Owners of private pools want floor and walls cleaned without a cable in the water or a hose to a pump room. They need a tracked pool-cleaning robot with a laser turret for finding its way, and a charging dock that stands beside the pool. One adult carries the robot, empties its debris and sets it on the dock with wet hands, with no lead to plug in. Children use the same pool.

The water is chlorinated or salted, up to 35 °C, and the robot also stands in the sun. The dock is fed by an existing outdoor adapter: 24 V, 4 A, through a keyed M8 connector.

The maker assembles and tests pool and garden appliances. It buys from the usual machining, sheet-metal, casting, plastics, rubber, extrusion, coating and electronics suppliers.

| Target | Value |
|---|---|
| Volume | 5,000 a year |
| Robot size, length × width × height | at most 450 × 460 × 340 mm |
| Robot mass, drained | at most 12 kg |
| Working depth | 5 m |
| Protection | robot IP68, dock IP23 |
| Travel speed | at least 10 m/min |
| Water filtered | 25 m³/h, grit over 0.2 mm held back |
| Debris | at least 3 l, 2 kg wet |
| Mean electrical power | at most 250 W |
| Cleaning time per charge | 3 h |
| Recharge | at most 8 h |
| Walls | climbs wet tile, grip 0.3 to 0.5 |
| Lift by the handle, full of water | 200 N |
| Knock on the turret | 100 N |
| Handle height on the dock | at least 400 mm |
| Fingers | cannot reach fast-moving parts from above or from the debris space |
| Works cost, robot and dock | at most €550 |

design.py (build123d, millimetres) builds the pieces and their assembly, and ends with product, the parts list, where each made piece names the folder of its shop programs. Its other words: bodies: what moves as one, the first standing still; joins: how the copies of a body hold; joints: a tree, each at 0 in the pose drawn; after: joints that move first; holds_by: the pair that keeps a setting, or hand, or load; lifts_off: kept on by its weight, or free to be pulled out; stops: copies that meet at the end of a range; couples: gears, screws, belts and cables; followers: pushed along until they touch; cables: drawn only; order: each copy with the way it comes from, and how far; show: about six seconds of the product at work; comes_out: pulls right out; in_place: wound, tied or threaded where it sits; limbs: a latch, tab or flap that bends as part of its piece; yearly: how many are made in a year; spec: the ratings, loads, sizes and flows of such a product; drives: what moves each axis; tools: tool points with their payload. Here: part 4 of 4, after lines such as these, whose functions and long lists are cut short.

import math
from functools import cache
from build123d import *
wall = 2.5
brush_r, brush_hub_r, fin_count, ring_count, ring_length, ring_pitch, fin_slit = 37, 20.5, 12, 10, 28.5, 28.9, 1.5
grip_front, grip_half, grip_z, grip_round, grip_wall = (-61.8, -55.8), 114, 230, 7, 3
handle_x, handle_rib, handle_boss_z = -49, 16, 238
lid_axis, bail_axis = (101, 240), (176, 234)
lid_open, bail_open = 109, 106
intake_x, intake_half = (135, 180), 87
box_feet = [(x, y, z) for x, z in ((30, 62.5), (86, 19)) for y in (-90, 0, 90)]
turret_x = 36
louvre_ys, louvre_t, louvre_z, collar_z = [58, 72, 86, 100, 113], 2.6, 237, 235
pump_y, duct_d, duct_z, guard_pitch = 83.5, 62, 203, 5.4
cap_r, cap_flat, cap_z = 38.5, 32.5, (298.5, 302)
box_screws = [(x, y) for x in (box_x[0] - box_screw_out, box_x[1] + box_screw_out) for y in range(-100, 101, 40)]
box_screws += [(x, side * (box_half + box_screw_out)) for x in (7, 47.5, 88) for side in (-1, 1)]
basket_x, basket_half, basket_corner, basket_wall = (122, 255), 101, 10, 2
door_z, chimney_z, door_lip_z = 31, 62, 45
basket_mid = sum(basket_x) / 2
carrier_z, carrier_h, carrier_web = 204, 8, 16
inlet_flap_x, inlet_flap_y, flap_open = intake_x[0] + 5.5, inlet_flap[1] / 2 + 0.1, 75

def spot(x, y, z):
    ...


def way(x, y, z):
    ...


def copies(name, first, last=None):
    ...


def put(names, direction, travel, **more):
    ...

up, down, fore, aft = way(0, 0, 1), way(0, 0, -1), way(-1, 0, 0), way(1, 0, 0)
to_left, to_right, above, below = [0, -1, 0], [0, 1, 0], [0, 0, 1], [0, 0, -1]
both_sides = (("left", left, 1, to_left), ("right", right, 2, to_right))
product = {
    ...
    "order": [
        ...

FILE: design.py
        {"group": "dock", "steps": [
            {"put": ["Dock shell-1"]}, put("Sending coil-1", down, 40), put("Dock lamp-1", [-1, 0, 0], 25), put("@dock back", below, 160), put("@dock base", below, 130), put(copies("Dock screw", 4), below, 130)]},
        {"group": "box cover", "steps": [
            {"put": ["Box cover-1"]}, put(copies("Pump seal", 2), up, 15), put("Heat spreader-1", down, 75), *[put([f"Pump motor-{k}", f"Pump shaft-{k}"], down, 70) for k in (1, 2)], put(copies("Pump screw", 8), up, 20),
            put(copies("Socket", 4), up, 20), put(copies("Socket nut", 4), down, 15), put("Depth sensor-1", up, 20), put("Sensor nut-1", down, 15), put(copies("Battery pad", 2), down, 10),
            {"put": ["Vision computer-1"], "path": [[3 * v for v in fore], [60 * v for v in down]]}, put("Gap pad-1", down, 70), put("Charge board-1", down, 70), put(copies("Charge board screw", 2), down, 70),
            put("Main board-1", down, 70), put(copies("Main board screw", 4), down, 20)]},
        {"group": "motor unit", "steps": [
            {"put": ["Motor box-1"]}, put("Battery-1", up, 160),
            *[step for _, side, k, out in both_sides for step in (
                put(f"Drive seal-{k}", out, 15), {"put": [f"Gearmotor-{k}", f"Gearmotor shaft-{k}"], "path": [[0, -side * 28, 0], [110 * v for v in up]]}, put(copies("Gearmotor screw", 4 * k - 3, 4 * k), out, 20))],
            put("Box gasket-1", up, 15), put("@box cover", up, 80), put(copies("Box screw", len(box_screws)), up, 25),
            put(copies("Impeller", 2), up, 25), put(copies("Impeller screw", 2), up, 20)]},
        {"group": "front brush", "steps": [
            {"put": ["Brush tube-1"]}, put("Brush float-1", to_left, 280), *[put(ring, to_left, 300) for ring in copies("Brush ring", ring_count)], put("Front plug-1", to_left, 30), put("Front plug-2", to_right, 30)]},
        {"group": "rear brush", "steps": [
            {"put": ["Brush tube-2"]}, *[put(ring, to_left, 300) for ring in copies("Brush ring", ring_count + 1, 2 * ring_count)], put("Drive plug-1", to_left, 30), put("Idler plug-1", to_right, 30)]},
        {"group": "left frame", "steps": [{"put": ["Left side frame-1"]}, put(copies("Brush bush", 2), to_right, 25), put("Wheel bush-1", to_left, 40)]},
        {"group": "right frame", "steps": [{"put": ["Right side frame-1"]}, put(copies("Brush bush", 3, 4), to_left, 25), put("Wheel bush-2", to_right, 40)]},
        {"group": "nose", "steps": [
            {"put": ["Nose-1"]}, put(copies("Pump duct", 2), down, 110), {"put": ["Camera-1"], "path": [[9 * v for v in aft], [70 * v for v in down]]}, put(copies("Camera screw", 2), down, 70), put("Nose float-1", down, 110)]},
        {"group": "scanner", "steps": [{"put": ["Motor plate-1"]}, put(["Scanner stator-1", "Scanner rotor-1"], up, 10), put(copies("Stator screw", 2), down, 10)]},
        {"group": "turret", "steps": [
            {"put": ["Turret base-1"]}, put("Laser ranger-1", up, 55), {"put": ["Turret potting-1"], "in_place": "poured"}, put("@scanner", up, 40), put(copies("Motor plate screw", 2), up, 45), put("Mirror head-1", up, 25), put("Mirror-1", up, 15),
            put("Turret seal-1", up, 35), put("Turret window-1", up, 40), put("Turret cap-1", up, 60)]},
        {"group": "door", "steps": [{"put": ["Basket door-1"]}, put("Door seal-1", up, 40), *[put(flap, up, 15) for flap in copies("Inlet flap", 2)]]},
        {"group": "basket", "steps": [
            {"put": ["Basket-1"]}, *[put(f"Mesh panel-{k}", up, 175) for k in range(1, 7)], put("@door", down, 35), put("Basket carrier-1", up, 25),
            *[put([f"Door pin-{k}", f"Carrier pin-{k}"], out, 15) for _, _, k, out in both_sides], put("Basket gasket-1", up, 10)]},
        {"group": "keypad face", "steps": [{"put": ["Keypad-1"]}, put("Light bar-1", up, 25), put("Key strip-1", down, 15)]},
        {"group": "keypad", "steps": [
            {"put": ["Keypad cup-1"]}, put("Keypad board-1", up, 30), put(copies("Keypad screw", 2), up, 35), put(copies("Key boot", 3), up, 25),
            {"put": ["Keypad potting-1"], "in_place": "poured"}, put("@keypad face", up, 25)]},
        {"group": "lid", "steps": [{"put": ["Lid-1"]}, put(copies("Hinge block", 2), down, 35), *[put(f"Hinge pin-{k}", out, 15) for _, _, k, out in both_sides]]},
        {"group": "shell", "steps": [
            {"put": ["Shell-1"]}, put("Handle grip-1", down, 30), put(copies("Grip screw", 4), down, 25), put(copies("Hook cap", 2), down, 25), put("@keypad", up, 40), put(copies("Keypad cup screw", 2), down, 110), put("@lid", up, 45), put(copies("Hinge screw", 2), down, 110),
            put("Bail-1", up, 45, turn={"at": spot(bail_axis[0], 0, bail_axis[1]), "axis": to_left, "angle": 70}), put("Bail pin-1", to_right, 65), put("Bail pin-2", to_left, 65)]},
        {"group": "robot", "steps": [
            {"put": ["Chassis-1"]}, put("Receiving coil-1", up, 130), put(copies("Side float", 2), up, 130), put("Float-1", up, 70), put("Low float-1", up, 130),
            put(copies("Drain flap", 2), down, 15), put("Skirt-1", down, 15), put(copies("Skirt screw", 4), down, 20),
            *[put(f"Pinion lip-{k}", out, 15) for _, _, k, out in both_sides],
            put("@left frame", to_left, 40), put(copies("Frame screw", 4), to_left, 55), put("@front brush", to_right, 350), put("@rear brush", to_right, 370),
            put("@right frame", to_right, 60), put(copies("Frame screw", 5, 8), to_right, 55), put("@motor unit", up, 160), put(copies("Box foot screw", len(box_feet)), down, 70), put("Depth hose-1", up, 80),
            put("Brush gear-1", to_right, 20), put("Small wheel-1", to_left, 40), put("Idler wheel-1", to_right, 40),
            *[put(f"Plug {name}-{k}", out, 20) for k, out in enumerate((to_right, to_left, to_right), 1) for name in ("washer", "screw")],
            *[step for name, _, k, out in both_sides for step in (
                put(f"Pinion hub-{k}", out, 70), put(f"Pinion-{k}", out, 70), put(f"Pinion screw-{k}", out, 60), put(f"Large wheel-{k}", out, 45), put(f"Wheel disc-{k}", out, 15), put(f"Wheel screw-{k}", out, 25), put(f"Track guide-{k}", out, 25),
                put(copies("Guide screw", 2 * k - 1, 2 * k), out, 25), put(f"Track-{k}", out, 45), put(f"{name.title()} side cover-1", out, 55))],
            put("@nose", up, 110), put(copies("Nose screw", 4), up, 80), put("@turret", up, 40), put(copies("Turret screw", 4), up, 65),
            # Each plug comes on its lead, the keypad's with the shell held beside the robot
            {"put": copies("Lead plug", 4), "path": [[6 * v for v in up], [50 * v for v in aft], [130 * v for v in up]]}, put("@basket", up, 220), put("@shell", up, 200), put(copies("Shell screw", 4), down, 130)]},
        {"put": ["@dock"]},
        put("@robot", above, 200),
    ],
    "show": [
        {"light": True, "seconds": 0.3},
        {"move": {"undock": 160}, "seconds": 0.9},
        {"move": {"left wheel": 360, "right wheel": 360, "left impeller": 2160, "right impeller": 2160, "scanner": 1440}, "seconds": 2.2, "steady": True},
        {"move": {"left wheel": 180, "right wheel": 540, "left impeller": 3240, "right impeller": 3240, "scanner": 2160}, "seconds": 1.1, "steady": True},
        {"move": {"undock": 0}, "seconds": 0.8},
        {"move": {"bail": 70}, "seconds": 0.4},
        {"move": {"lid": lid_open}, "seconds": 0.7},
        {"move": {"carrier": 90}, "seconds": 0.3},
        {"move": {"basket": 240}, "seconds": 0.9},
    ],
    "spec": {
        "grams": 12500,  # robot 10 kg, dock 2.5 kg
        "volts": 21.6, "watts": 250, "ip": 68,  # the dock is IP23
        "loads": [
            # Lifted full of water: up the wall, hanging under the handle, and level
            *[{"on": "Handle grip-1", "newtons": 200, "way": pull, "at": spot(handle_x, 0, grip_z)} for pull in (fore, way(-1, 0, 1), up)],
            {"on": "Basket door-1", "newtons": 30, "way": down, "at": spot(basket_mid + 15, 0, door_z + wall)},  # wet debris
            {"on": "Basket carrier-1", "newtons": 45, "way": fore, "at": spot(basket_x[0] + 5, 0, carrier_z)},  # the basket lifted full
            {"on": "Turret cap-1", "newtons": 100, "way": aft, "at": spot(turret_x - cap_flat, 0, cap_z[0] + 1)},  # a knock
            {"in": "Basket-1", "bar": 0.1},  # both pumps against a clogged mesh
            *[{"joint": f"{name} pinion", "newton_metres": 1.5} for name, _, _, _ in both_sides],  # a jammed track, at the driver's current limit
            {"in": "Motor box-1", "bar": 0.5},  # 5 m deep: the pressure is outside the box
        ],
        "flows": [
            {"of": "water", "in": spot(sum(intake_x) / 2, 0, door_z - 10), "out": out, "open": {"left inlet flap": flap_open, "right inlet flap": flap_open}, "bore": bore}
            for out, bore in ((spot(turret_x + 15, -pump_y, collar_z - 6), 3), (spot(basket_mid, 0, chimney_z + 40), 30))],  # the water to the pumps, and leaves into the basket
    },
}
